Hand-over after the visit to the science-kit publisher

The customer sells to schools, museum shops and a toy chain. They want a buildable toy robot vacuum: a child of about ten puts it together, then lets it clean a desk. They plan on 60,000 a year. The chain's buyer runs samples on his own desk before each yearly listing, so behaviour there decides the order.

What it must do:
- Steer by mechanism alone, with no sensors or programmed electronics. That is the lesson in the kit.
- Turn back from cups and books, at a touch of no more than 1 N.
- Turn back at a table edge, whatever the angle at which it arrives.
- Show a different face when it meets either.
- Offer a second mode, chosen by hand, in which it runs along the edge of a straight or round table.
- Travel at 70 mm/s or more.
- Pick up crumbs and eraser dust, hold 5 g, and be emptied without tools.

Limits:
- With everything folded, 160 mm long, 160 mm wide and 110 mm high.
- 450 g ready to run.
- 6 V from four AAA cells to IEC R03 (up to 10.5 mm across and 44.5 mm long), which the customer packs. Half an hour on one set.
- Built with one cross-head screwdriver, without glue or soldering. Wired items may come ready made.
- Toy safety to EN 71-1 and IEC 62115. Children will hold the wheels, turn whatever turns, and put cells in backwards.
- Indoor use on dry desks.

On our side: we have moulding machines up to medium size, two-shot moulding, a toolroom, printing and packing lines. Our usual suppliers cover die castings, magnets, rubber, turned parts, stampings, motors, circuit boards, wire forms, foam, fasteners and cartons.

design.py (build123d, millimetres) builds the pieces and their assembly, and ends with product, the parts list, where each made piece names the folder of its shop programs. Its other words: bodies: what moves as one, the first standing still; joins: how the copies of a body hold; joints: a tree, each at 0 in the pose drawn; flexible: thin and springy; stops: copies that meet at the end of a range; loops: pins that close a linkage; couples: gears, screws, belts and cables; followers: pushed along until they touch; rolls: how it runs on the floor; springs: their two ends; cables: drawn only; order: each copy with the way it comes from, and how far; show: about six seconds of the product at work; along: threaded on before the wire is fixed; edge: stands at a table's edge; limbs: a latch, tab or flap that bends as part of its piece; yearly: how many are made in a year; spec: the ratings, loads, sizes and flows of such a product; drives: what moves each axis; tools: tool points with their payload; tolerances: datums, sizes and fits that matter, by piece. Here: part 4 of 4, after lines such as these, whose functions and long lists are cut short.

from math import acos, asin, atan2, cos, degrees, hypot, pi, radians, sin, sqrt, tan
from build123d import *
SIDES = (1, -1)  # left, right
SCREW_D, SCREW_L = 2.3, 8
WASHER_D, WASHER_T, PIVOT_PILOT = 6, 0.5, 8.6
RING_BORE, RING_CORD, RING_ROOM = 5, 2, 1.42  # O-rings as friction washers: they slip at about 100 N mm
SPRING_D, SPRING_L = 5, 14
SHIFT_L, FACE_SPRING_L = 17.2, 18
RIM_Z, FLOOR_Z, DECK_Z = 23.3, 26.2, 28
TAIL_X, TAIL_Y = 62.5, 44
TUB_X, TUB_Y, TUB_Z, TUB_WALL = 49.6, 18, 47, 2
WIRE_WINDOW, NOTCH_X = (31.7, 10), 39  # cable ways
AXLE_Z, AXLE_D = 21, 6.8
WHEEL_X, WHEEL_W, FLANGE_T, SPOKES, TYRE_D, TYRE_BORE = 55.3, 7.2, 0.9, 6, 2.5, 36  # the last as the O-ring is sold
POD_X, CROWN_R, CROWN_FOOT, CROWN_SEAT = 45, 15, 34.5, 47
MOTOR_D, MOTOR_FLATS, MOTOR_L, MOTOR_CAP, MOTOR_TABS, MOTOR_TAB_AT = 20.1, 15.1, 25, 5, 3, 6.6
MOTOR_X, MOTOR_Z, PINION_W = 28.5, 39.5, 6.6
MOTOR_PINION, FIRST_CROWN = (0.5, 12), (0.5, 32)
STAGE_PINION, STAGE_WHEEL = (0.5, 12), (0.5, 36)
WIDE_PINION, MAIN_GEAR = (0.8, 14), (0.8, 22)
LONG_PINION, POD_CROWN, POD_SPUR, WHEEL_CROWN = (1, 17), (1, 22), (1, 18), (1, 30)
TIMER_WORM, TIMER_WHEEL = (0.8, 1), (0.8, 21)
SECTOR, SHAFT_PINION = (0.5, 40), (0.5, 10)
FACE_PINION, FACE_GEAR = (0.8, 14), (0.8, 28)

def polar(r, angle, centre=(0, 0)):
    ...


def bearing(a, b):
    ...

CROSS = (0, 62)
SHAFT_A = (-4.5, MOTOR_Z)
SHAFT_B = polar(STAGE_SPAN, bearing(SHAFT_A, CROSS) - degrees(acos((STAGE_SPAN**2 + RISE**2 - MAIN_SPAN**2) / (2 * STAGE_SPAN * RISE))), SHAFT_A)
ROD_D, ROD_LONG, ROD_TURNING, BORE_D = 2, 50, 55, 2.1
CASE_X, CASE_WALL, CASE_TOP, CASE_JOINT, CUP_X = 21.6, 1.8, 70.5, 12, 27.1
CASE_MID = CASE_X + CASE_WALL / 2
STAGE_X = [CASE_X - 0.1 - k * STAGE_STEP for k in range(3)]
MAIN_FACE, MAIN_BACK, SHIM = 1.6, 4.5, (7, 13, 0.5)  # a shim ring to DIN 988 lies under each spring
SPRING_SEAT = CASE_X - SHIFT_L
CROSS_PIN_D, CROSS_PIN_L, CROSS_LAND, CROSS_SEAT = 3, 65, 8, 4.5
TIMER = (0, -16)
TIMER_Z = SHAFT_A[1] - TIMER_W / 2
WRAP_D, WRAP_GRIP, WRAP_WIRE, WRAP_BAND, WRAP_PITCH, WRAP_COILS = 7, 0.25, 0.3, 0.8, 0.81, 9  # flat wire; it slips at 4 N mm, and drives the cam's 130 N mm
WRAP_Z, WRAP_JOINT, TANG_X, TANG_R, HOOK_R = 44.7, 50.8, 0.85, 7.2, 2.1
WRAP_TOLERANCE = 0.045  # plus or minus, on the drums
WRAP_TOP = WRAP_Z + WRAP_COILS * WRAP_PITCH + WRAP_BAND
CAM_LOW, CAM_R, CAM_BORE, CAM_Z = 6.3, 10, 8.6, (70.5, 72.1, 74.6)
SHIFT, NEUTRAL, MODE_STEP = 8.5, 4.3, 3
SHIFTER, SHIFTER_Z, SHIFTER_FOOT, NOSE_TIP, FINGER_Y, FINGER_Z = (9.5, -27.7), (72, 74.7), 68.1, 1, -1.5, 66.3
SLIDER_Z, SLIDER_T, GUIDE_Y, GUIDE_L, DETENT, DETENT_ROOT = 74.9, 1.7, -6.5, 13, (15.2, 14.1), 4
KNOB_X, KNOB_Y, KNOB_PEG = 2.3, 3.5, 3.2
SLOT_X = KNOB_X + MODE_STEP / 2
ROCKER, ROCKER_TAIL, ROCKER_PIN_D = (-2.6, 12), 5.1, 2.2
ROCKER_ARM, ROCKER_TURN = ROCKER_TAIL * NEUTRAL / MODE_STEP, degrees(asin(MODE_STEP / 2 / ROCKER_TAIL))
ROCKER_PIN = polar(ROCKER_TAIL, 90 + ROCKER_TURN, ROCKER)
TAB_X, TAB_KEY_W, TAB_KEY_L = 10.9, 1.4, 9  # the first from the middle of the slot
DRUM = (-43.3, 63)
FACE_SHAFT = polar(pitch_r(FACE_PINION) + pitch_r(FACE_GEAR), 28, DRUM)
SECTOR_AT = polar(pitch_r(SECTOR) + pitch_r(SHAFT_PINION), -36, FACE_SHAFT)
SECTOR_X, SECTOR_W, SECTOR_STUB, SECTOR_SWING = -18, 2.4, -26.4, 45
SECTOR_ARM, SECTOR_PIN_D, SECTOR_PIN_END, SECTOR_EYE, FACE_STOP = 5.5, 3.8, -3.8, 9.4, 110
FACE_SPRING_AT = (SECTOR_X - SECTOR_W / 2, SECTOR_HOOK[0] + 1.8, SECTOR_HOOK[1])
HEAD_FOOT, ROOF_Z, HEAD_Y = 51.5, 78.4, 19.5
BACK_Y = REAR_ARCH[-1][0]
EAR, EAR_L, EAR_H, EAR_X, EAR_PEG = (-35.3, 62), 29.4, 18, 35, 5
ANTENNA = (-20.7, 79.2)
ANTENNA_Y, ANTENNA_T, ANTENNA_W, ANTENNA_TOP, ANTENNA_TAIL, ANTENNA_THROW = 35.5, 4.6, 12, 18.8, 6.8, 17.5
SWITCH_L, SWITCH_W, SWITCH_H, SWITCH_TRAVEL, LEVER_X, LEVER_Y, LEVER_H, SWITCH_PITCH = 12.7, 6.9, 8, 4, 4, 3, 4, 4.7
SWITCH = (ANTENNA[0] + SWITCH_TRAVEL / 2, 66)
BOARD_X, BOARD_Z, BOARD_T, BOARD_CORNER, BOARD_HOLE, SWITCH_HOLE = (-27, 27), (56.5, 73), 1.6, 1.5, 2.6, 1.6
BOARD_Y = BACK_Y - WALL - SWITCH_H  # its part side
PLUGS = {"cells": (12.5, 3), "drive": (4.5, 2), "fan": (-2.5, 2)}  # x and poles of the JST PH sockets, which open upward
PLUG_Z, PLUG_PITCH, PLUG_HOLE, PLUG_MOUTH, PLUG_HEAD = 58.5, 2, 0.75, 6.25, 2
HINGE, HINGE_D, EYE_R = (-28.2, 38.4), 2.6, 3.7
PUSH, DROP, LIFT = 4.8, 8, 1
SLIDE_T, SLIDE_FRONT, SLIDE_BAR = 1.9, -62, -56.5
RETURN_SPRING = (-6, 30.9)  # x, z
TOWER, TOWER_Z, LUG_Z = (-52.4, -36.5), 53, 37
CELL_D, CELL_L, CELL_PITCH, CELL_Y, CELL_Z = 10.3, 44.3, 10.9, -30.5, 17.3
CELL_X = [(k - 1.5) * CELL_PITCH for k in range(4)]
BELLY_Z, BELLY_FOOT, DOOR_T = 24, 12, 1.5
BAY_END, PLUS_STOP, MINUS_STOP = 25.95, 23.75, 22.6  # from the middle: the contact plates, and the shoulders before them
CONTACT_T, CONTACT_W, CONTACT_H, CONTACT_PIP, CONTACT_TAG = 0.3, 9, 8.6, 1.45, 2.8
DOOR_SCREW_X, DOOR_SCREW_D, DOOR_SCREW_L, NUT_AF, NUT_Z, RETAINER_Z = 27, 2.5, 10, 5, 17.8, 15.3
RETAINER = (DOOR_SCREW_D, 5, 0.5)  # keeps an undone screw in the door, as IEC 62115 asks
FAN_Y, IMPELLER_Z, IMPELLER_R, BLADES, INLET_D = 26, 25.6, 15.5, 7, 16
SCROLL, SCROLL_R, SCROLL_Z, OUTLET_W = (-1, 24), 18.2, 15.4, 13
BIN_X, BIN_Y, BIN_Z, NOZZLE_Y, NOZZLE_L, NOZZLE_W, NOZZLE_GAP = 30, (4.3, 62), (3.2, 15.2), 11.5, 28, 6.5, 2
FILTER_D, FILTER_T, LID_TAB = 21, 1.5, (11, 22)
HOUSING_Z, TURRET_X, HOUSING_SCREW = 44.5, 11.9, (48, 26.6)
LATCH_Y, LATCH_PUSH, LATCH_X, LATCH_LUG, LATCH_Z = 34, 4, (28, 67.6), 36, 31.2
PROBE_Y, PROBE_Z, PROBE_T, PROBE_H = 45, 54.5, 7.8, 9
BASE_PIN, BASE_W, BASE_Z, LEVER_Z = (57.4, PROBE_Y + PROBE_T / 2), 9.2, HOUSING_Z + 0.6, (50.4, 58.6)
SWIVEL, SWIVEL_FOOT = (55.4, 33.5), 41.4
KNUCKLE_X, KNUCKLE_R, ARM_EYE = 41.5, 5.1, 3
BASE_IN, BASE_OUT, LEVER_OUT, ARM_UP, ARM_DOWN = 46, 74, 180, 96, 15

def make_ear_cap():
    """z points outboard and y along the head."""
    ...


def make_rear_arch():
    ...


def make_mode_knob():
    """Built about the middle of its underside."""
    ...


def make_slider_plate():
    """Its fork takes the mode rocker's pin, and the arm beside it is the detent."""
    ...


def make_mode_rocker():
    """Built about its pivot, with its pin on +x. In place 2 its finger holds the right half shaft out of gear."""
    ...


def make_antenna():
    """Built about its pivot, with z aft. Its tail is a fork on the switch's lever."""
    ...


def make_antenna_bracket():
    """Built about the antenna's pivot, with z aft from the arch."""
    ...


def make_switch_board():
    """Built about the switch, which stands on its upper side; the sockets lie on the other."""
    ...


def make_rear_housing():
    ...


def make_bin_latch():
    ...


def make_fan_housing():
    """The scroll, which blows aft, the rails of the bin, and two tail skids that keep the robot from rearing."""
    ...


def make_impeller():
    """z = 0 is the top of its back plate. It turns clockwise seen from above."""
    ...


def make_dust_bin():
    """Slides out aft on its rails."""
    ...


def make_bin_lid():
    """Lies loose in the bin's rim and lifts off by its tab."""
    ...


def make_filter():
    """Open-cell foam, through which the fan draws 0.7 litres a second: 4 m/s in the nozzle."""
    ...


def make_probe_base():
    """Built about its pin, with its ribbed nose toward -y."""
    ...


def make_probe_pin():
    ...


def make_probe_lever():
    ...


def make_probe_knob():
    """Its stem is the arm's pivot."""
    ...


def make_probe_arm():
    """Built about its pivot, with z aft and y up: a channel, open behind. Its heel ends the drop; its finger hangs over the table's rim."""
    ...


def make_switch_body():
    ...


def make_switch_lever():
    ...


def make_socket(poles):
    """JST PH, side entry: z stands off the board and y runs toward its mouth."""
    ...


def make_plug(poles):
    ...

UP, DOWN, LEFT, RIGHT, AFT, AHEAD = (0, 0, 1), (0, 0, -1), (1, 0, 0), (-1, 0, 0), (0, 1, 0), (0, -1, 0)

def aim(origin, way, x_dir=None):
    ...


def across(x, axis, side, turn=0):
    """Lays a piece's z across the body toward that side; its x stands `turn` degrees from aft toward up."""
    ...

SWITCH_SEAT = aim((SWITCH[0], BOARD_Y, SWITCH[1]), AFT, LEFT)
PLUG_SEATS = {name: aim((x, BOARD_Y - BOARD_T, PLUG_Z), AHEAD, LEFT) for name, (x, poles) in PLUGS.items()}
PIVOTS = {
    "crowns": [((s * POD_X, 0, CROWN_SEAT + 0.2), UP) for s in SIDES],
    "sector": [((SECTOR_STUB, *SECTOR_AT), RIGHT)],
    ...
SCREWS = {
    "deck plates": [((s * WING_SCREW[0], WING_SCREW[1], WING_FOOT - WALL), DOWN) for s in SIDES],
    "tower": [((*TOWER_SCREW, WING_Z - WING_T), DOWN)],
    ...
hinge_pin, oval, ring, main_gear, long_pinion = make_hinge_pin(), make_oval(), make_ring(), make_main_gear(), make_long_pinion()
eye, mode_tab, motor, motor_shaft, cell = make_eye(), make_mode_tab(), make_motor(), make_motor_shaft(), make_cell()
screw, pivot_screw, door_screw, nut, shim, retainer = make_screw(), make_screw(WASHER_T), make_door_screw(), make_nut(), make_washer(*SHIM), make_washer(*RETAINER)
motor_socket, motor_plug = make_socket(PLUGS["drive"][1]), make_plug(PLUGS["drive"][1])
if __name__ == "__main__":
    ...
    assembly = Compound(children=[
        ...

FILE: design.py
        across(EAR_X, EAR, 1, 90) * make_ear_cap(),  # Ear cap-1
        Location() * make_rear_arch(),  # Rear arch-1
        Pos(KNOB_X, KNOB_Y, ROOF_Z) * make_mode_knob(),  # Mode knob-1
        Location((SLOT_X - TAB_X, KNOB_Y, ROOF_Z), 180) * mode_tab,  # Orange mode tab-1
        Pos(SLOT_X + TAB_X, KNOB_Y, ROOF_Z) * mode_tab,  # Teal mode tab-1
        Location() * make_slider_plate(),  # Slider plate-1
        Location((*ROCKER, 0), 90 + ROCKER_TURN) * make_mode_rocker(),  # Mode rocker-1
        aim((ANTENNA[0], ANTENNA_Y, ANTENNA[1]), AFT, RIGHT) * make_antenna(),  # Antenna-1
        aim((ANTENNA[0], BACK_Y, ANTENNA[1]), AFT, RIGHT) * make_antenna_bracket(),  # Antenna bracket-1
        SWITCH_SEAT * Pos(0, 0, -BOARD_T) * make_switch_board(),  # Switch board-1
        SWITCH_SEAT * make_switch_body(),  # Switch-1
        SWITCH_SEAT * make_switch_lever(),  # Switch lever-1
        PLUG_SEATS["cells"] * make_socket(PLUGS["cells"][1]),  # Cell socket-1
        PLUG_SEATS["cells"] * make_plug(PLUGS["cells"][1]),  # Cell plug-1
        *[PLUG_SEATS[name] * motor_socket for name in ("drive", "fan")],  # Motor socket
        *[PLUG_SEATS[name] * motor_plug for name in ("drive", "fan")],  # Motor plug
        Location() * make_rear_housing(),  # Rear housing-1
        Location() * make_bin_latch(),  # Bin latch-1
        Location() * make_fan_housing(),  # Fan housing-1
        Pos(0, FAN_Y, IMPELLER_Z) * make_impeller(),  # Impeller-1
        Location() * make_dust_bin(),  # Dust bin-1
        Location() * make_bin_lid(),  # Bin lid-1
        Pos(0, FAN_Y, BIN_Z[1] - 1.4 - FILTER_T) * make_filter(),  # Filter-1
        Pos(*BASE_PIN, 0) * make_probe_base(),  # Probe base-1
        Pos(*BASE_PIN, LEVER_Z[1]) * make_probe_pin(),  # Probe pin-1
        Location() * make_probe_lever(),  # Probe lever-1
        aim((KNUCKLE_X, PROBE_Y + PROBE_T, PROBE_Z), AFT) * make_probe_knob(),  # Probe knob-1
        aim((KNUCKLE_X, PROBE_Y, PROBE_Z), AFT, RIGHT) * make_probe_arm(),  # Probe arm-1
        Pos(*SWIVEL, BASE_Z - RING_ROOM / 2) * ring,  # Friction ring-1
        Pos(*BASE_PIN, LEVER_Z[0] - RING_ROOM / 2) * ring,  # Friction ring-2
        aim((KNUCKLE_X, PROBE_Y + ARM_EYE + RING_ROOM / 2, PROBE_Z), AFT) * ring,  # Friction ring-3
        *[aim(at, way) * pivot_screw for seats in PIVOTS.values() for at, way in seats],  # Pivot screw
        *[aim(at, way) * screw for seats in SCREWS.values() for at, way in seats],  # Screw
    ])


ORANGE, TEAL, WHITE = "#f4772e plastic", "#2cc4b0 plastic", "#e4e4e6 plastic"
MOULDED = {
    ("ABS", ORANGE): ["Chassis", "Bumper slide", "Left gearbox half", "Right gearbox half", "Lever plate", "Drum front", "Drum rear", "Hinge pin", "Pod pin", "Antenna bracket", "Probe base", "Probe pin"],
    ("ABS", TEAL): ["Bumper frame", "Oval", "Face stand", "Bin latch", "Probe lever"],
    ("ABS", WHITE): ["Left deck plate", "Right deck plate", "Cell holder", "Cell door", "Bumper shell", "Pod plate", "Eye", "Face frame", "Gear guard", "Front arch", "Rear arch", "Mode knob", "Rear housing", "Fan housing", "Impeller", "Bin lid", "Probe knob"],
    ("PC", "clear"): ["Skirt", "Spring housing", "Motor cover", "Pod cover", "Visor", "Top cover", "Ear cap", "Antenna", "Dust bin", "Probe arm"],
    ("acetal (POM)", TEAL): ["Plunger", "Long pinion", "Wheel"],
    ("acetal (POM)", ORANGE): ["Face pinion", "Slider plate"],
    ("acetal (POM)", WHITE): ["Motor pinion", "Second gear", "Third gear", "Main gear", "Sector gear", "Timer wheel", "Timer cam"],
    ("PA6", TEAL): ["Pod crown gear", "Face shaft", "Face gear"],
    ("PA6", WHITE): ["First crown gear", "Wide gear", "Worm", "Left shift lever", "Right shift lever", "Mode rocker"],
}
MOTOR = "small brushed DC motor 130, 6 V, 12500 rpm"
SLIDE_SWITCH = "slide switch SPDT, 12.7 x 6.9, 4 mm travel, lever 4"
CONTACTS = {"Bridge contact": ("pip and coil spring", 0.7), "Plus contact": ("pip and solder tag", 0.25), "Minus contact": ("coil spring and solder tag", 0.4)}


def folder(name):
    return name.lower().replace(" ", "_")


def pair(name):
    return [f"{name}-1", f"{name}-2"]


def screws(job):
    """The copies of a screw that do one job."""
    name, table = ("Pivot screw", PIVOTS) if job in PIVOTS else ("Screw", SCREWS)
    jobs = [key for key, seats in table.items() for seat in seats]
    return [f"{name}-{k + 1}" for k, key in enumerate(jobs) if key == job]


def thread(male, d, pitch, length):
    return [{"male": male, "d": d, "pitch": pitch, "from": (0, 0, 0), "to": (0, 0, length)}]


def listed(copies):
    return [copies] if isinstance(copies, str) else copies


def put(copies, way, travel, **more):
    return {"put": listed(copies), "from": way, "travel": travel, **more}


def lead(copies, *path, **more):
    return {"put": listed(copies), "path": path, **more}


def group(name, first, *steps):
    return {"group": name, "steps": [{"put": listed(first)}, *steps]}


def fasten(job, travel):
    return put(screws(job), {**PIVOTS, **SCREWS}[job][0][1], travel)


def hinge(name, at, axis=LEFT, on="frame", **more):
    return {"name": name, "type": "hinge", "on": on, "moves": name, "at": at, "axis": axis, **more}


def slide(name, at, axis, travel, on="frame", **more):
    return {"name": name, "type": "slide", "on": on, "moves": name, "at": at, "axis": axis, "range": travel, **more}


def couple(follows, drive, gear, mate, between, sense=-1):
    return {"follows": follows, "drive": drive, "ratio": sense * mate[1] / gear[1], "between": between}


def wire(colour, *points):
    ways = [Vector(after) - Vector(before) for before, after in zip((points[0], *points), (*points[1:], points[-1]))]
    return {"d": WIRE_D, "finish": f"{colour} plastic", "through": [["frame", at, tuple(way.normalized())] for at, way in zip(points, ways)]}


def notch(up):
    """Through the tub's front wall, and aft along its floor."""
    return [(NOTCH_X, -TUB_Y + 1, 45.2 + 0.6 * up), (35 - 0.7 * up, -11.5, 40), (33 - 0.7 * up, -6, 33.6), (33 - 0.7 * up, 6, 31.5)]


def loom(out, aft):
    """Up in the tub's left rear corner, over its wall, and up before the board."""
    return [(x + 0.6 * out, y + 0.6 * aft, z) for x, y, z in ((30.6, 13.4, 36), (27.2, 14.4, 46), (24, 19, 51.5), (20, 19, 58), (20, 19, 66))]


def plug(name, pin, start, over):
    """A bow from that x, which gives the plug slack to be drawn, and down into it."""
    x, y, top = PLUGS[name][0] + pin * PLUG_PITCH, BOARD_Y - BOARD_T - 2.25, PLUG_Z + PLUG_MOUTH + PLUG_HEAD
    return [((start + x) / 2, y - 0.6, top + over), (x, y, top + 0.6), (x, y, top)]


SLIDE, BUMPER = ["Bumper slide-1", *pair("Hinge pin")], ["Bumper frame-1", "Bumper shell-1", *pair("Oval"), "Skirt-1", *screws("shell")]
CLEAR, KNOCKED, DROPPED = ({"knock": knock, "feeler": feeler} for knock, feeler in ((0, 0), (PUSH, 0), (0, DROP)))
RUN_TURN = 1.5 * 360 * POD_SPUR[1] / WHEEL_CROWN[1]  # a whole number of crown teeth
RUN = radians(RUN_TURN) * AXLE_Z
LEVER_SWING = 19
WIRE_D = 1
TAG_Y, TAG_Z = CELL_Y + BAY_END + 2.6, BELLY_Z + CONTACT_T + WIRE_D / 2
DRIVE_TAB_Y, FAN_TAB_Z = -TUB_Y - MOTOR_L - MOTOR_TABS + 1, DECK_Z + MOTOR_L + MOTOR_TABS - 0.7

# A knock or a drop frees the wrap spring, and the motor turns the cam once. It pushes both half shafts outboard and the robot backs 34 away;
# the left one returns and the robot spins 180 degrees; the right one returns and it drives off. Meanwhile the cam's collar shows the puzzled eyes.
# The one feeler saves the wheels up to 41 degrees from square to the rim, and the half turn keeps that angle from one rim to the next.
# Place 2 leaves the right wheel free. The robot bears right, and the probe, hooked over a straight or round rim on its left
# and 50 ahead of the axle, holds it on course. At a square corner the robot turns back and the probe gives way.
product = {
    "name": "Dusty robot vacuum kit",
    "yearly": 60000,
    "pieces": {
        **{name: {"folder": folder(name), "material": material, "finish": finish} for (material, finish), names in MOULDED.items() for name in names},
        "Puzzled eye": {"folder": "eye", "material": "ABS", "finish": WHITE},
        "Orange mode tab": {"folder": "mode_tab", "material": "ABS", "finish": ORANGE},
        "Teal mode tab": {"folder": "mode_tab", "material": "ABS", "finish": TEAL},
        "Filter": {"folder": "filter", "material": "foam", "finish": "black foam"},
        **{name: {"folder": folder(name), "material": "stainless steel 304", "finish": "stainless steel"} for name in ("Spring", "Shift spring", "Latch spring", "Face spring")},
        "Wrap spring": {"folder": "wrap_spring", "material": "spring steel", "finish": "steel"},
        "Switch board": {"folder": "switch_board", "material": "FR4", "finish": "black plastic"},
        "Motor": {"bought": MOTOR, "material": "steel", "finish": "zinc steel", "grams": 16.6},
        "Motor shaft": {"bought": MOTOR, "material": "steel", "finish": "steel", "grams": 0.27},
        "Switch": {"bought": SLIDE_SWITCH, "material": "steel", "finish": "zinc steel", "grams": 1.54},
        "Switch lever": {"bought": SLIDE_SWITCH, "material": "acetal (POM)", "finish": "black plastic", "grams": 0.3},
        **{name: {"bought": f"AAA battery contact plate with {kind}", "material": "spring steel", "finish": "nickel", "grams": grams, "flexible": True} for name, (kind, grams) in CONTACTS.items()},
        **{
            f"{user} {part}": {"bought": sold.format(poles), "material": "PA6", "finish": "white plastic", "grams": 0.07 * poles}
            for user, poles in (("Cell", 3), ("Motor", 2)) for part, sold in (("socket", "JST PH header S{}B-PH-K-S, 2 A"), ("plug", "JST PH plug PHR-{} with crimp contacts, 2 A"))
        },
        "Cell": {"bought": "CELL AAA", "grams": 11.5},
        "Long shaft": {"bought": f"ISO2338 {ROD_D}x{ROD_LONG}"},
        "Turning shaft": {"bought": f"ISO2338 {ROD_D}x{ROD_TURNING}"},
        "Cross shaft": {"bought": f"ISO2338 {CROSS_PIN_D}x{CROSS_PIN_L}"},
        "Shim": {"bought": "shim ring {} x {} x {}, steel, DIN 988".format(*SHIM), "material": "steel", "finish": "steel", "grams": 0.37},
        "Tyre": {"bought": f"ORING {TYRE_BORE}x{TYRE_D}"},
        "Friction ring": {"bought": f"ORING {RING_BORE}x{RING_CORD}"},
        "Screw": {"bought": f"TAPPING {SCREW_D}x{SCREW_L}"},
        "Pivot screw": {"bought": f"washer-head tapping screw {SCREW_D} x {SCREW_L}, head {WASHER_D}", "material": "steel", "finish": "zinc steel", "grams": 0.45, "threads": thread(True, SCREW_D, -1, -SCREW_L)},
        "Door screw": {"bought": f"ISO7045 M{DOOR_SCREW_D}x{DOOR_SCREW_L}"},
        "Nut": {"bought": f"ISO4032 M{DOOR_SCREW_D}"},
        "Retaining washer": {"bought": "nylon retaining washer M{}, {} x {}".format(*RETAINER), "material": "PA6", "finish": "white plastic", "grams": 0.01, "threads": thread(False, DOOR_SCREW_D, 0.45, RETAINER[2])},
    },
    "bodies": {
        "frame": ["Chassis-1"],
        "drive rotor": ["Motor shaft-1", "Motor pinion-1"],
        "first gear": ["First crown gear-1"],
        "second gear": ["Second gear-1"],
        "third gear": ["Third gear-1", "Turning shaft-1", "Worm-1"],
        "timer wheel": ["Timer wheel-1"],
        "timer": ["Timer cam-1", "Wrap spring-1"],
        "wide gear": ["Wide gear-1"],
        "left shift": ["Shim-1", "Shift spring-1"],
        "right shift": ["Shim-2", "Shift spring-2"],
        "left shaft": ["Main gear-1", "Long pinion-1", "Cross shaft-1"],
        "right shaft": ["Main gear-2", "Long pinion-2"],
        "left lever": ["Left shift lever-1"],
        "right lever": ["Right shift lever-1"],
        "left crown": ["Pod crown gear-1"],
        "right crown": ["Pod crown gear-2"],
        "left wheel": ["Wheel-1", "Tyre-1", "Tyre-2"],
        "right wheel": ["Wheel-2", "Tyre-3", "Tyre-4"],
        "fan": ["Motor shaft-2", "Impeller-1"],
        "knock": SLIDE,
        "feeler": BUMPER,
        "plunger": ["Plunger-1"],
        "mode": ["Mode knob-1", "Slider plate-1"],
        "mode rocker": ["Mode rocker-1"],
        "sector": ["Sector gear-1", *screws("sector")],
        "face shaft": ["Face shaft-1", "Face pinion-1"],
        "face": ["Drum front-1", "Drum rear-1", *pair("Eye"), *pair("Puzzled eye"), "Face gear-1"],
        "antenna": ["Antenna-1", *screws("antenna")],
        "power switch": ["Switch lever-1"],
        "probe base": ["Probe base-1", "Probe pin-1", "Friction ring-1", "Friction ring-2", *screws("probe base"), *screws("probe lever")],
        "probe lever": ["Probe lever-1", "Probe knob-1", "Friction ring-3", *screws("probe arm")],
        "probe arm": ["Probe arm-1"],
        "latch": ["Bin latch-1"],
        "bin": ["Dust bin-1"],
        "lid": ["Bin lid-1", "Filter-1"],
    },
    "joins": [
        *[[a, b, "press"] for a, b in [
            ("Motor cover-1", "Chassis-1"), ("Third gear-1", "Turning shaft-1"), ("Worm-1", "Turning shaft-1"), *[(copy, "Cell holder-1") for copy in pair("Nut")],
            *[(copy, "Bumper slide-1") for copy in pair("Hinge pin")], *[(copy, "Bumper shell-1") for copy in pair("Oval")], ("Skirt-1", "Bumper frame-1"),
            ("Motor pinion-1", "Motor shaft-1"), ("Impeller-1", "Motor shaft-2"), *zip(pair("Long pinion"), pair("Main gear")), ("Cross shaft-1", "Long pinion-1"),
            *[(f"Tyre-{k + 1}", f"Wheel-{k // 2 + 1}") for k in range(4)],  # stretched on
            ("Face pinion-1", "Face shaft-1"), *[(copy, "Drum front-1") for copy in (*pair("Eye"), *pair("Puzzled eye"), "Drum rear-1", "Face gear-1")],
            ("Face frame-1", "Face stand-1"), ("Visor-1", "Face frame-1"), *zip(pair("Pod pin"), pair("Pod plate")),
            *[(copy, f"{side} gearbox half-1") for copy in ("Top cover-1", "Front arch-1", "Lever plate-1") for side in ("Left", "Right")],
            ("Ear cap-1", "Front arch-1"), ("Orange mode tab-1", "Top cover-1"), ("Teal mode tab-1", "Top cover-1"), ("Mode knob-1", "Slider plate-1"),
            ("Antenna bracket-1", "Rear arch-1"), ("Filter-1", "Bin lid-1"), ("Cell plug-1", "Cell socket-1"), *zip(pair("Motor plug"), pair("Motor socket")),
        ]],
        *[[copy, "Chassis-1", "snap"] for copy in pair("Pod cover")],
        *[[copy, "Switch board-1", "solder"] for copy in ("Switch-1", "Cell socket-1", *pair("Motor socket"))],
    ],
    "joints": [
        hinge("drive rotor", (MOTOR_X, -TUB_Y, MOTOR_Z), AFT),
        hinge("first gear", (STAGE_X[0], *SHAFT_A)),
        hinge("second gear", (STAGE_X[1], *SHAFT_B)),
        hinge("third gear", (STAGE_X[2], *SHAFT_A)),
        hinge("wide gear", (0, *SHAFT_B)),
        hinge("timer wheel", (*TIMER, TIMER_Z), UP),
        hinge("timer", (*TIMER, CAM_Z[0]), DOWN, after={"knock": PUSH, "feeler": 0}, holds_by=["Wrap spring-1", "Timer wheel-1"]),
        *[slide(f"{side} shift", (s * CASE_MID, *CROSS), (s, 0, 0), (0, SHIFT)) for side, s in zip(("left", "right"), SIDES)],
        *[hinge(f"{side} shaft", (s * CASE_MID, *CROSS), (s, 0, 0), on=f"{side} shift") for side, s in zip(("left", "right"), SIDES)],
        *[hinge(f"{side} lever", (s * SHIFTER[0], SHIFTER[1], SHIFTER_Z[0]), (0, 0, -s), range=(-0.5, LEVER_SWING)) for side, s in zip(("left", "right"), SIDES)],
        hinge("left crown", (POD_X, 0, CROWN_FOOT), UP),
        hinge("right crown", (-POD_X, 0, CROWN_FOOT), UP),
        hinge("left wheel", (WHEEL_X, 0, AXLE_Z)),
        hinge("right wheel", (-WHEEL_X, 0, AXLE_Z)),
        hinge("fan", (0, FAN_Y, DECK_Z), DOWN),
        slide("knock", (RETURN_SPRING[0], SLIDE_BAR, DECK_Z), AFT, (0, PUSH), after={"feeler": 0}),
        hinge("feeler", (0, *HINGE), on="knock", range=(-LIFT, DROP), lifted=True, after={"knock": 0}),  # it drops over a rim
        slide("plunger", (*TOWER, TOWER_Z), UP, (-4, 1)),
        slide("mode", (KNOB_X, KNOB_Y, ROOF_Z), LEFT, (0, MODE_STEP), holds_by=["Slider plate-1", "Top cover-1"]),
        hinge("mode rocker", (*ROCKER, SHIFTER_Z[0]), DOWN),
        hinge("sector", (SECTOR_X, *SECTOR_AT), RIGHT, range=(0, FACE_STOP * SECTOR_SWING / 90)),
        hinge("face shaft", (-CASE_MID, *FACE_SHAFT), RIGHT),
        hinge("face", (0, *DRUM), RIGHT),
        hinge("antenna", (ANTENNA[0], ANTENNA_Y, ANTENNA[1]), AHEAD, range=(0, ANTENNA_THROW), holds_by=["Switch-1", "Switch lever-1"]),
        slide("power switch", (SWITCH[0], BACK_Y, SWITCH[1]), LEFT, (0, SWITCH_TRAVEL)),
        hinge("probe base", (*SWIVEL, HOUSING_Z), DOWN, range=(-BASE_IN, BASE_OUT), after={"probe lever": LEVER_OUT}, holds_by=["Friction ring-1", "Rear housing-1"]),
        hinge("probe lever", (*BASE_PIN, PROBE_Z), DOWN, on="probe base", range=(0, LEVER_OUT), holds_by=["Friction ring-2", "Probe lever-1"]),
        hinge("probe arm", (KNUCKLE_X, PROBE_Y, PROBE_Z), AHEAD, on="probe lever", range=(-ARM_UP, ARM_DOWN), after={"probe lever": LEVER_OUT}, lifted=True, holds_by=["Friction ring-3", "Probe arm-1"]),  # it dips over a rim
        slide("latch", (LATCH_LUG, LATCH_Y, LATCH_Z), RIGHT, (0, LATCH_PUSH)),
        slide("bin", (0, FAN_Y, BIN_Z[1]), AFT, (0, BIN_Y[1]), comes_out=True, after={"latch": LATCH_PUSH}),
        slide("lid", (0, FAN_Y, BIN_Z[1]), UP, (0, 8), on="bin", comes_out=True, after={"latch": LATCH_PUSH, "bin": BIN_Y[1]}, holds_by="hand"),
    ],
    "stops": [
        {"joint": "knock", "at": 0, "between": ["Bumper slide-1", "Chassis-1"]},
        {"joint": "knock", "at": PUSH, "between": ["Bumper slide-1", "Chassis-1"]},
        {"joint": "feeler", "at": DROP, "between": ["Bumper frame-1", "Bumper slide-1"]},
        {"joint": "antenna", "at": 0, "between": ["Antenna-1", "Antenna bracket-1"]},
        {"joint": "antenna", "at": ANTENNA_THROW, "between": ["Antenna-1", "Antenna bracket-1"]},
        {"joint": "probe arm", "at": ARM_DOWN, "between": ["Probe arm-1", "Probe lever-1"]},
    ],
    "loops": [
        {"type": "slot", "between": ["mode", "mode rocker"], "at": (*ROCKER_PIN, SLIDER_Z + SLIDER_T / 2), "axis": UP, "along": AFT},
        {"type": "slot", "between": ["power switch", "antenna"], "at": (ANTENNA[0], BACK_Y + 1, SWITCH[1]), "axis": AFT, "along": UP},
    ],
    "couples": [
        couple("left crown", "left wheel", POD_SPUR, WHEEL_CROWN, ["Pod crown gear-1", "Wheel-1"]),
        couple("left shaft", "left crown", LONG_PINION, POD_CROWN, ["Long pinion-1", "Pod crown gear-1"]),  # free at half shift and reversed at full shift
        couple("wide gear", "left shaft", WIDE_PINION, MAIN_GEAR, ["Wide gear-1", "Main gear-1"]),
        couple("right shaft", "wide gear", MAIN_GEAR, WIDE_PINION, ["Main gear-2", "Wide gear-1"], 1),
        couple("right crown", "right shaft", POD_CROWN, LONG_PINION, ["Pod crown gear-2", "Long pinion-2"]),  # likewise
        couple("right wheel", "right crown", WHEEL_CROWN, POD_SPUR, ["Wheel-2", "Pod crown gear-2"], 1),
        couple("third gear", "wide gear", STAGE_PINION, STAGE_WHEEL, ["Third gear-1", "Wide gear-1"]),
        couple("second gear", "third gear", STAGE_PINION, STAGE_WHEEL, ["Second gear-1", "Third gear-1"]),
        couple("first gear", "second gear", STAGE_PINION, STAGE_WHEEL, ["First crown gear-1", "Second gear-1"]),
        couple("drive rotor", "first gear", MOTOR_PINION, FIRST_CROWN, ["Motor pinion-1", "First crown gear-1"]),
        couple("timer wheel", "third gear", TIMER_WHEEL, TIMER_WORM, ["Timer wheel-1", "Worm-1"]),
        couple("face shaft", "sector", SHAFT_PINION, SECTOR, ["Face shaft-1", "Sector gear-1"]),
        couple("face", "face shaft", FACE_GEAR, FACE_PINION, ["Face gear-1", "Face pinion-1"]),
    ],
    "limbs": [{"name": "detent", "of": "Slider plate-1", "box": [(DETENT_ROOT + 0.1, DETENT[1] - 3.2, SLIDER_Z - 1), (DETENT[0] + 2, DETENT[1] + 1.5, ROOF_Z)], "at": (DETENT_ROOT, DETENT[1] - 1.35, SLIDER_Z), "axis": DOWN, "range": (0, 6)}],
    "followers": [
        {"joint": "plunger", "between": ["Plunger-1", "Bumper frame-1"], "toward": -1},
        {"joint": "left lever", "between": ["Left shift lever-1", "Timer cam-1"], "toward": -1},
        {"joint": "right lever", "between": ["Right shift lever-1", "Timer cam-1"], "toward": -1},
        {"joint": "left shift", "between": ["Main gear-1", "Left shift lever-1"], "toward": -1},
        {"joint": "right shift", "between": ["Main gear-2", "Right shift lever-1", "Mode rocker-1"], "toward": -1},
        {"joint": "sector", "between": ["Sector gear-1", "Timer cam-1"], "toward": -1},
        {"joint": "detent", "between": ["detent", "Top cover-1"], "toward": -1},
    ],
    "springs": [
        {"copy": "Spring-1", "from": ["knock", (RETURN_SPRING[0], SLIDE_BAR, RETURN_SPRING[1])], "to": ["frame", (RETURN_SPRING[0], SLIDE_BAR + SPRING_L, RETURN_SPRING[1])]},
        {"copy": "Spring-2", "from": ["plunger", (*TOWER, TOWER_Z - SPRING_L)], "to": ["frame", (*TOWER, TOWER_Z)]},
        *[{"copy": copy, "from": [body, (s * SPRING_SEAT, *CROSS)], "to": ["frame", (s * CASE_X, *CROSS)]} for copy, body, s in zip(pair("Shift spring"), ("left shaft", "right shaft"), SIDES)],
        {"copy": "Face spring-1", "from": ["sector", FACE_SPRING_AT], "to": ["frame", tuple(Vector(FACE_SPRING_AT) + Vector(AFT) * FACE_SPRING_L)]},
        {"copy": "Latch spring-1", "from": ["frame", (LATCH_LUG, LATCH_Y, LATCH_Z)], "to": ["latch", (LATCH_LUG + SPRING_L, LATCH_Y, LATCH_Z)]},
    ],
    "rolls": {"along": AHEAD, "wheels": [["left wheel", "Tyre-1"], ["right wheel", "Tyre-3"]], "driven_by": "left wheel"},
    "drives": [
        {"joint": "left wheel", "by": ["Motor-1", "Motor shaft-1"], "rated": 0.085, "peak": 0.44, "speed": 263},  # both wheels together, through 244 to 1
        {"joint": "fan", "by": ["Motor-2", "Motor shaft-2"], "rated": 0.0007, "peak": 0.0036, "speed": 60000},
    ],
    "tools": [{"on": "Dust bin-1", "at": (0, NOZZLE_Y, NOZZLE_GAP), "payload_kg": 0.005}],
    # Teeth, shafts, cam, levers and the bumper slide's guides are greased as they go in; the wrap spring runs dry. Motors and cell holder come with their
    # plugged leads, which are laid in the open tub and plugged from above before the roof goes on.
    "order": [
        {"put": ["Chassis-1"]},
        put("Bumper slide-1", UP, 30),
        put("Spring-1", UP, 30),
        put(["Left deck plate-1", "Right deck plate-1"], UP, 30),
        fasten("deck plates", 15),
        group("drive motor", ["Motor-1", "Motor shaft-1"], put("Motor pinion-1", AFT, 12)),
        put("@drive motor", UP, 50),
        put("Motor cover-1", UP, 50),
        put(pair("Pod crown gear"), UP, 45),
        fasten("crowns", 35),
        group("left shaft", "Main gear-1", put("Shim-1", LEFT, 35), put("Shift spring-1", LEFT, 35)),
        group("right shaft", "Main gear-2", put("Shim-2", RIGHT, 35), put("Shift spring-2", RIGHT, 35)),
        group("worm shaft", "Turning shaft-1", put("Worm-1", RIGHT, 45), put("Third gear-1", LEFT, 20), put("Wide gear-1", (0, *polar(1, bearing(SHAFT_A, SHAFT_B))), 15)),
        group(
            "gearbox", "Right gearbox half-1",
            put("Sector gear-1", LEFT, 45), fasten("sector", 15), put("Face shaft-1", LEFT, 70), put("Face spring-1", LEFT, 40), put("Long shaft-1", LEFT, 60),
            put("@right shaft", LEFT, 65), put("@left shaft", LEFT, 40),
            put("@worm shaft", LEFT, 60), put("Second gear-1", LEFT, 20), put("First crown gear-1", LEFT, 20),
            put("Left gearbox half-1", LEFT, 30), fasten("gearbox", 50),
        ),
        lead("@gearbox", (-1.5, 0, 0), (0, 0, 60)),
        fasten("gearbox feet", 25),
        lead("Timer wheel-1", (0, 0, 8.5), (0, -11, 0), (0, 0, 50)),
        group("bumper", "Bumper shell-1", put(pair("Oval"), AHEAD, 10), put("Bumper frame-1", AFT, 40), fasten("shell", 14), put("Skirt-1", DOWN, 25)),
        lead("@bumper", (0, 0, 7.2), (0, -70, 0)),
        put("Hinge pin-1", LEFT, 25),
        put("Hinge pin-2", RIGHT, 25),
        group("timer", "Timer cam-1", put("Wrap spring-1", DOWN, 12)),
        put("@timer", UP, 40, aside={copy: (0, PUSH, 0) for copy in (*SLIDE, *BUMPER)}),
        group("left pinion", "Long pinion-1", put("Cross shaft-1", RIGHT, 15)),
        put("@left pinion", LEFT, 100),
        put("Long pinion-2", RIGHT, 60),
        group("drum", "Drum front-1", put(pair("Eye"), AHEAD, 10), put(pair("Puzzled eye"), DOWN, 10), put("Drum rear-1", AFT, 20)),
        group("face", "Face stand-1", put("@drum", AHEAD, 30), put("Face frame-1", AHEAD, 25), put("Visor-1", AHEAD, 10)),
        put("@face", UP, 60),
        fasten("stand", 25),
        put("Gear guard-1", RIGHT, 40),
        fasten("guard", 35),
        put("Face pinion-1", RIGHT, 30),
        put("Face gear-1", RIGHT, 30),
        group("tower", "Spring housing-1", put("Spring-2", DOWN, 30), put("Plunger-1", DOWN, 35)),
        put("@tower", UP, 40),
        fasten("tower", 25),
        group("holder", "Cell holder-1", put([f"Bridge contact-{k}" for k in (1, 2, 3)] + ["Plus contact-1", "Minus contact-1"], UP, 15), put(pair("Nut"), UP, 12)),
        put("@holder", DOWN, 30),
        fasten("holder", 25),
        put(pair("Pod cover"), UP, 45),
        group("left pod", "Wheel-1", put("Tyre-1", LEFT, 12), put("Tyre-2", RIGHT, 12), put("Pod plate-1", LEFT, 30)),
        group("right pod", "Wheel-2", put("Tyre-3", RIGHT, 12), put("Tyre-4", LEFT, 12), put("Pod plate-2", RIGHT, 30)),
        put("@left pod", LEFT, 30),
        put("@right pod", RIGHT, 30),
        fasten("left plate", 30),
        fasten("right plate", 30),
        put("Pod pin-1", LEFT, 15),
        put("Pod pin-2", RIGHT, 15),
        put("Latch spring-1", UP, 30),
        put("Bin latch-1", UP, 40),
        put(["Motor-2", "Motor shaft-2"], UP, 70),
        group("antenna", "Antenna bracket-1", put("Antenna-1", AFT, 10), fasten("antenna", 12)),
        group("board", "Switch board-1", put(["Switch-1", "Switch lever-1"], AFT, 12), put(["Cell socket-1", *pair("Motor socket")], AHEAD, 10)),

        group("housing", "Rear housing-1", put("Friction ring-1", UP, 10), put("Probe base-1", UP, 20), fasten("probe base", 20)),
        group("rear", "Rear arch-1", put("@board", AHEAD, 20), fasten("board", 15), put("@antenna", AFT, 30), fasten("bracket", 15), put("@housing", DOWN, 40), fasten("rear arch", 30)),
        put("@rear", UP, 60),
        fasten("rear housing", 25),
        put(["Cell plug-1", *pair("Motor plug")], UP, 30),
        group("levers", "Lever plate-1", put(["Left shift lever-1", "Right shift lever-1"], DOWN, 15), fasten("shift levers", 15)),
        put("@levers", UP, 25),
        group("roof", "Top cover-1", put(["Orange mode tab-1", "Teal mode tab-1"], UP, 10), put("Mode knob-1", UP, 12), put("Slider plate-1", DOWN, 35), put("Mode rocker-1", DOWN, 30), fasten("mode rocker", 30)),
        put("@roof", UP, 40),
        put("Front arch-1", UP, 40),
        put("Ear cap-1", LEFT, 40),
        group("probe", "Probe lever-1", put("Probe knob-1", AFT, 15), put("Friction ring-3", AHEAD, 12), put("Probe arm-1", AHEAD, 15), fasten("probe arm", 12)),
        put("Friction ring-2", UP, 20),
        put("@probe", AFT, 30),
        put("Probe pin-1", UP, 20),
        fasten("probe lever", 15),
        put("Impeller-1", DOWN, 25),
        put("Fan housing-1", DOWN, 30),
        fasten("fan housing", 25),
        put([f"Cell-{k}" for k in (1, 2, 3, 4)], DOWN, 25),
        group("door", "Cell door-1", put(pair("Door screw"), DOWN, 15), put(pair("Retaining washer"), UP, 10)),
        put("@door", DOWN, 20),
        group("bin", "Bin lid-1", put("Filter-1", DOWN, 8), put("Dust bin-1", DOWN, 20)),
        put("@bin", AFT, 50, aside={"Bin latch-1": (-LATCH_PUSH, 0, 0)}),
    ],
    "edge": (0, -1, 2 * RUN + 72),
    "show": [
        {"move": {"antenna": ANTENNA_THROW, **CLEAR}, "seconds": 0.3},
        {"move": {"left wheel": RUN_TURN, "fan": 3600, **CLEAR}, "seconds": 1.2, "steady": True},
        {"move": KNOCKED, "seconds": 0.3},
        {"move": {"timer": 70, **KNOCKED}, "seconds": 0.3, "steady": True},
        {"move": {"timer": 120, **CLEAR}, "seconds": 0.3, "steady": True},
        {"move": {"timer": 360, **CLEAR}, "seconds": 0.6, "steady": True},
        {"move": {"left wheel": 2 * RUN_TURN, "fan": 7200, **CLEAR}, "seconds": 1.2, "steady": True},
        {"move": DROPPED, "seconds": 0.3},
        {"move": {"timer": 430, **DROPPED}, "seconds": 0.3, "steady": True},
        {"move": {"timer": 480, **CLEAR}, "seconds": 0.3, "steady": True},
        {"move": {"timer": 720, **CLEAR}, "seconds": 0.6, "steady": True},
        {"move": {"probe lever": LEVER_OUT}, "seconds": 0.5},
        {"move": {"probe base": BASE_OUT}, "seconds": 0.3},
        {"move": {"probe arm": ARM_DOWN / 2, "mode": MODE_STEP}, "seconds": 0.3},
    ],
    # Supply: four AAA cells in series, 6 V, about 0.5 A running and 2 A with both motors stalled
    # Red and black run to the three-way J1 of the switch board, and through its 1.1 A resettable fuse to the slide switch.
    # Behind it each motor has a resettable fuse of 0.35 A, which a stall of 1 A trips within seconds.
    # J2 feeds the drive motor by yellow and green, J3 the fan motor by blue and white; swapped, they work alike. There are no sensors, brakes or drivers.
    "cables": [
        wire("red", (CELL_X[0] + CONTACT_TAG, TAG_Y, TAG_Z), (-9, 1.6, TAG_Z), (8, 2, TAG_Z), (24, 2.6, TAG_Z), (29.8, 7.5, FLOOR_Z - 0.8), (30, 12, DECK_Z + 2), *loom(-1, 1), *plug("cells", 1, 19.4, 3.2)),
        wire("black", (CELL_X[-1] + CONTACT_TAG, TAG_Y, TAG_Z), (26, 1, TAG_Z), (31, 7, FLOOR_Z - 0.8), (31.2, 12, DECK_Z + 2), *loom(1, 1), *plug("cells", -1, 20.6, 4.4)),
        wire("yellow", (MOTOR_X + 0.5, DRIVE_TAB_Y, MOTOR_Z + MOTOR_TAB_AT + 0.7), (33, -45, 48), (36.5, -40, 50), (37.5, -28, 49.6), *notch(1), *loom(-1, -1), *plug("drive", 0.5, 19.4, 5.6)),
        wire("green", (MOTOR_X + 0.5, DRIVE_TAB_Y, MOTOR_Z - MOTOR_TAB_AT + 0.7), (31.6, -46, 38), (32.5, -46.3, 44), (37, -43, 48.2), (38.4, -28, 48.4), *notch(-1), *loom(1, -1), *plug("drive", -0.5, 20.6, 6.8)),
        *[
            wire(colour, (s * (MOTOR_TAB_AT - 0.7), FAN_Y - 0.5, FAN_TAB_Z), (s * 4 - 1, 20.4 - 0.6 * s, FAN_TAB_Z), (-11 - 0.6 * s, 19 - 0.6 * s, 57.5), (-12.3 - 0.6 * s, 19, 66), *plug("fan", s / 2, -12.3, 3.8 + 0.6 * s))
            for colour, s in zip(("white", "blue"), SIDES)
        ],
    ],
    # The wrap spring's two drums set the angle at which the cam rests
    "tolerances": {
        name: {"features": [{"at": (WRAP_D / 2, 0, (WRAP_JOINT + end) / 2), "size": (-WRAP_TOLERANCE, WRAP_TOLERANCE)}]}
        for name, end in (("Timer wheel", WRAP_Z), ("Timer cam", WRAP_TOP))
    },
    "spec": {
        "grams": 320,
        "volts": 6,
        "flows": [{"of": "air", "in": (0, NOZZLE_Y, NOZZLE_GAP + 1), "out": (SCROLL[0] - SCROLL_R + 2, TAIL_Y - 2, FLOOR_Z - 4), "bore": 2}],
    },
}
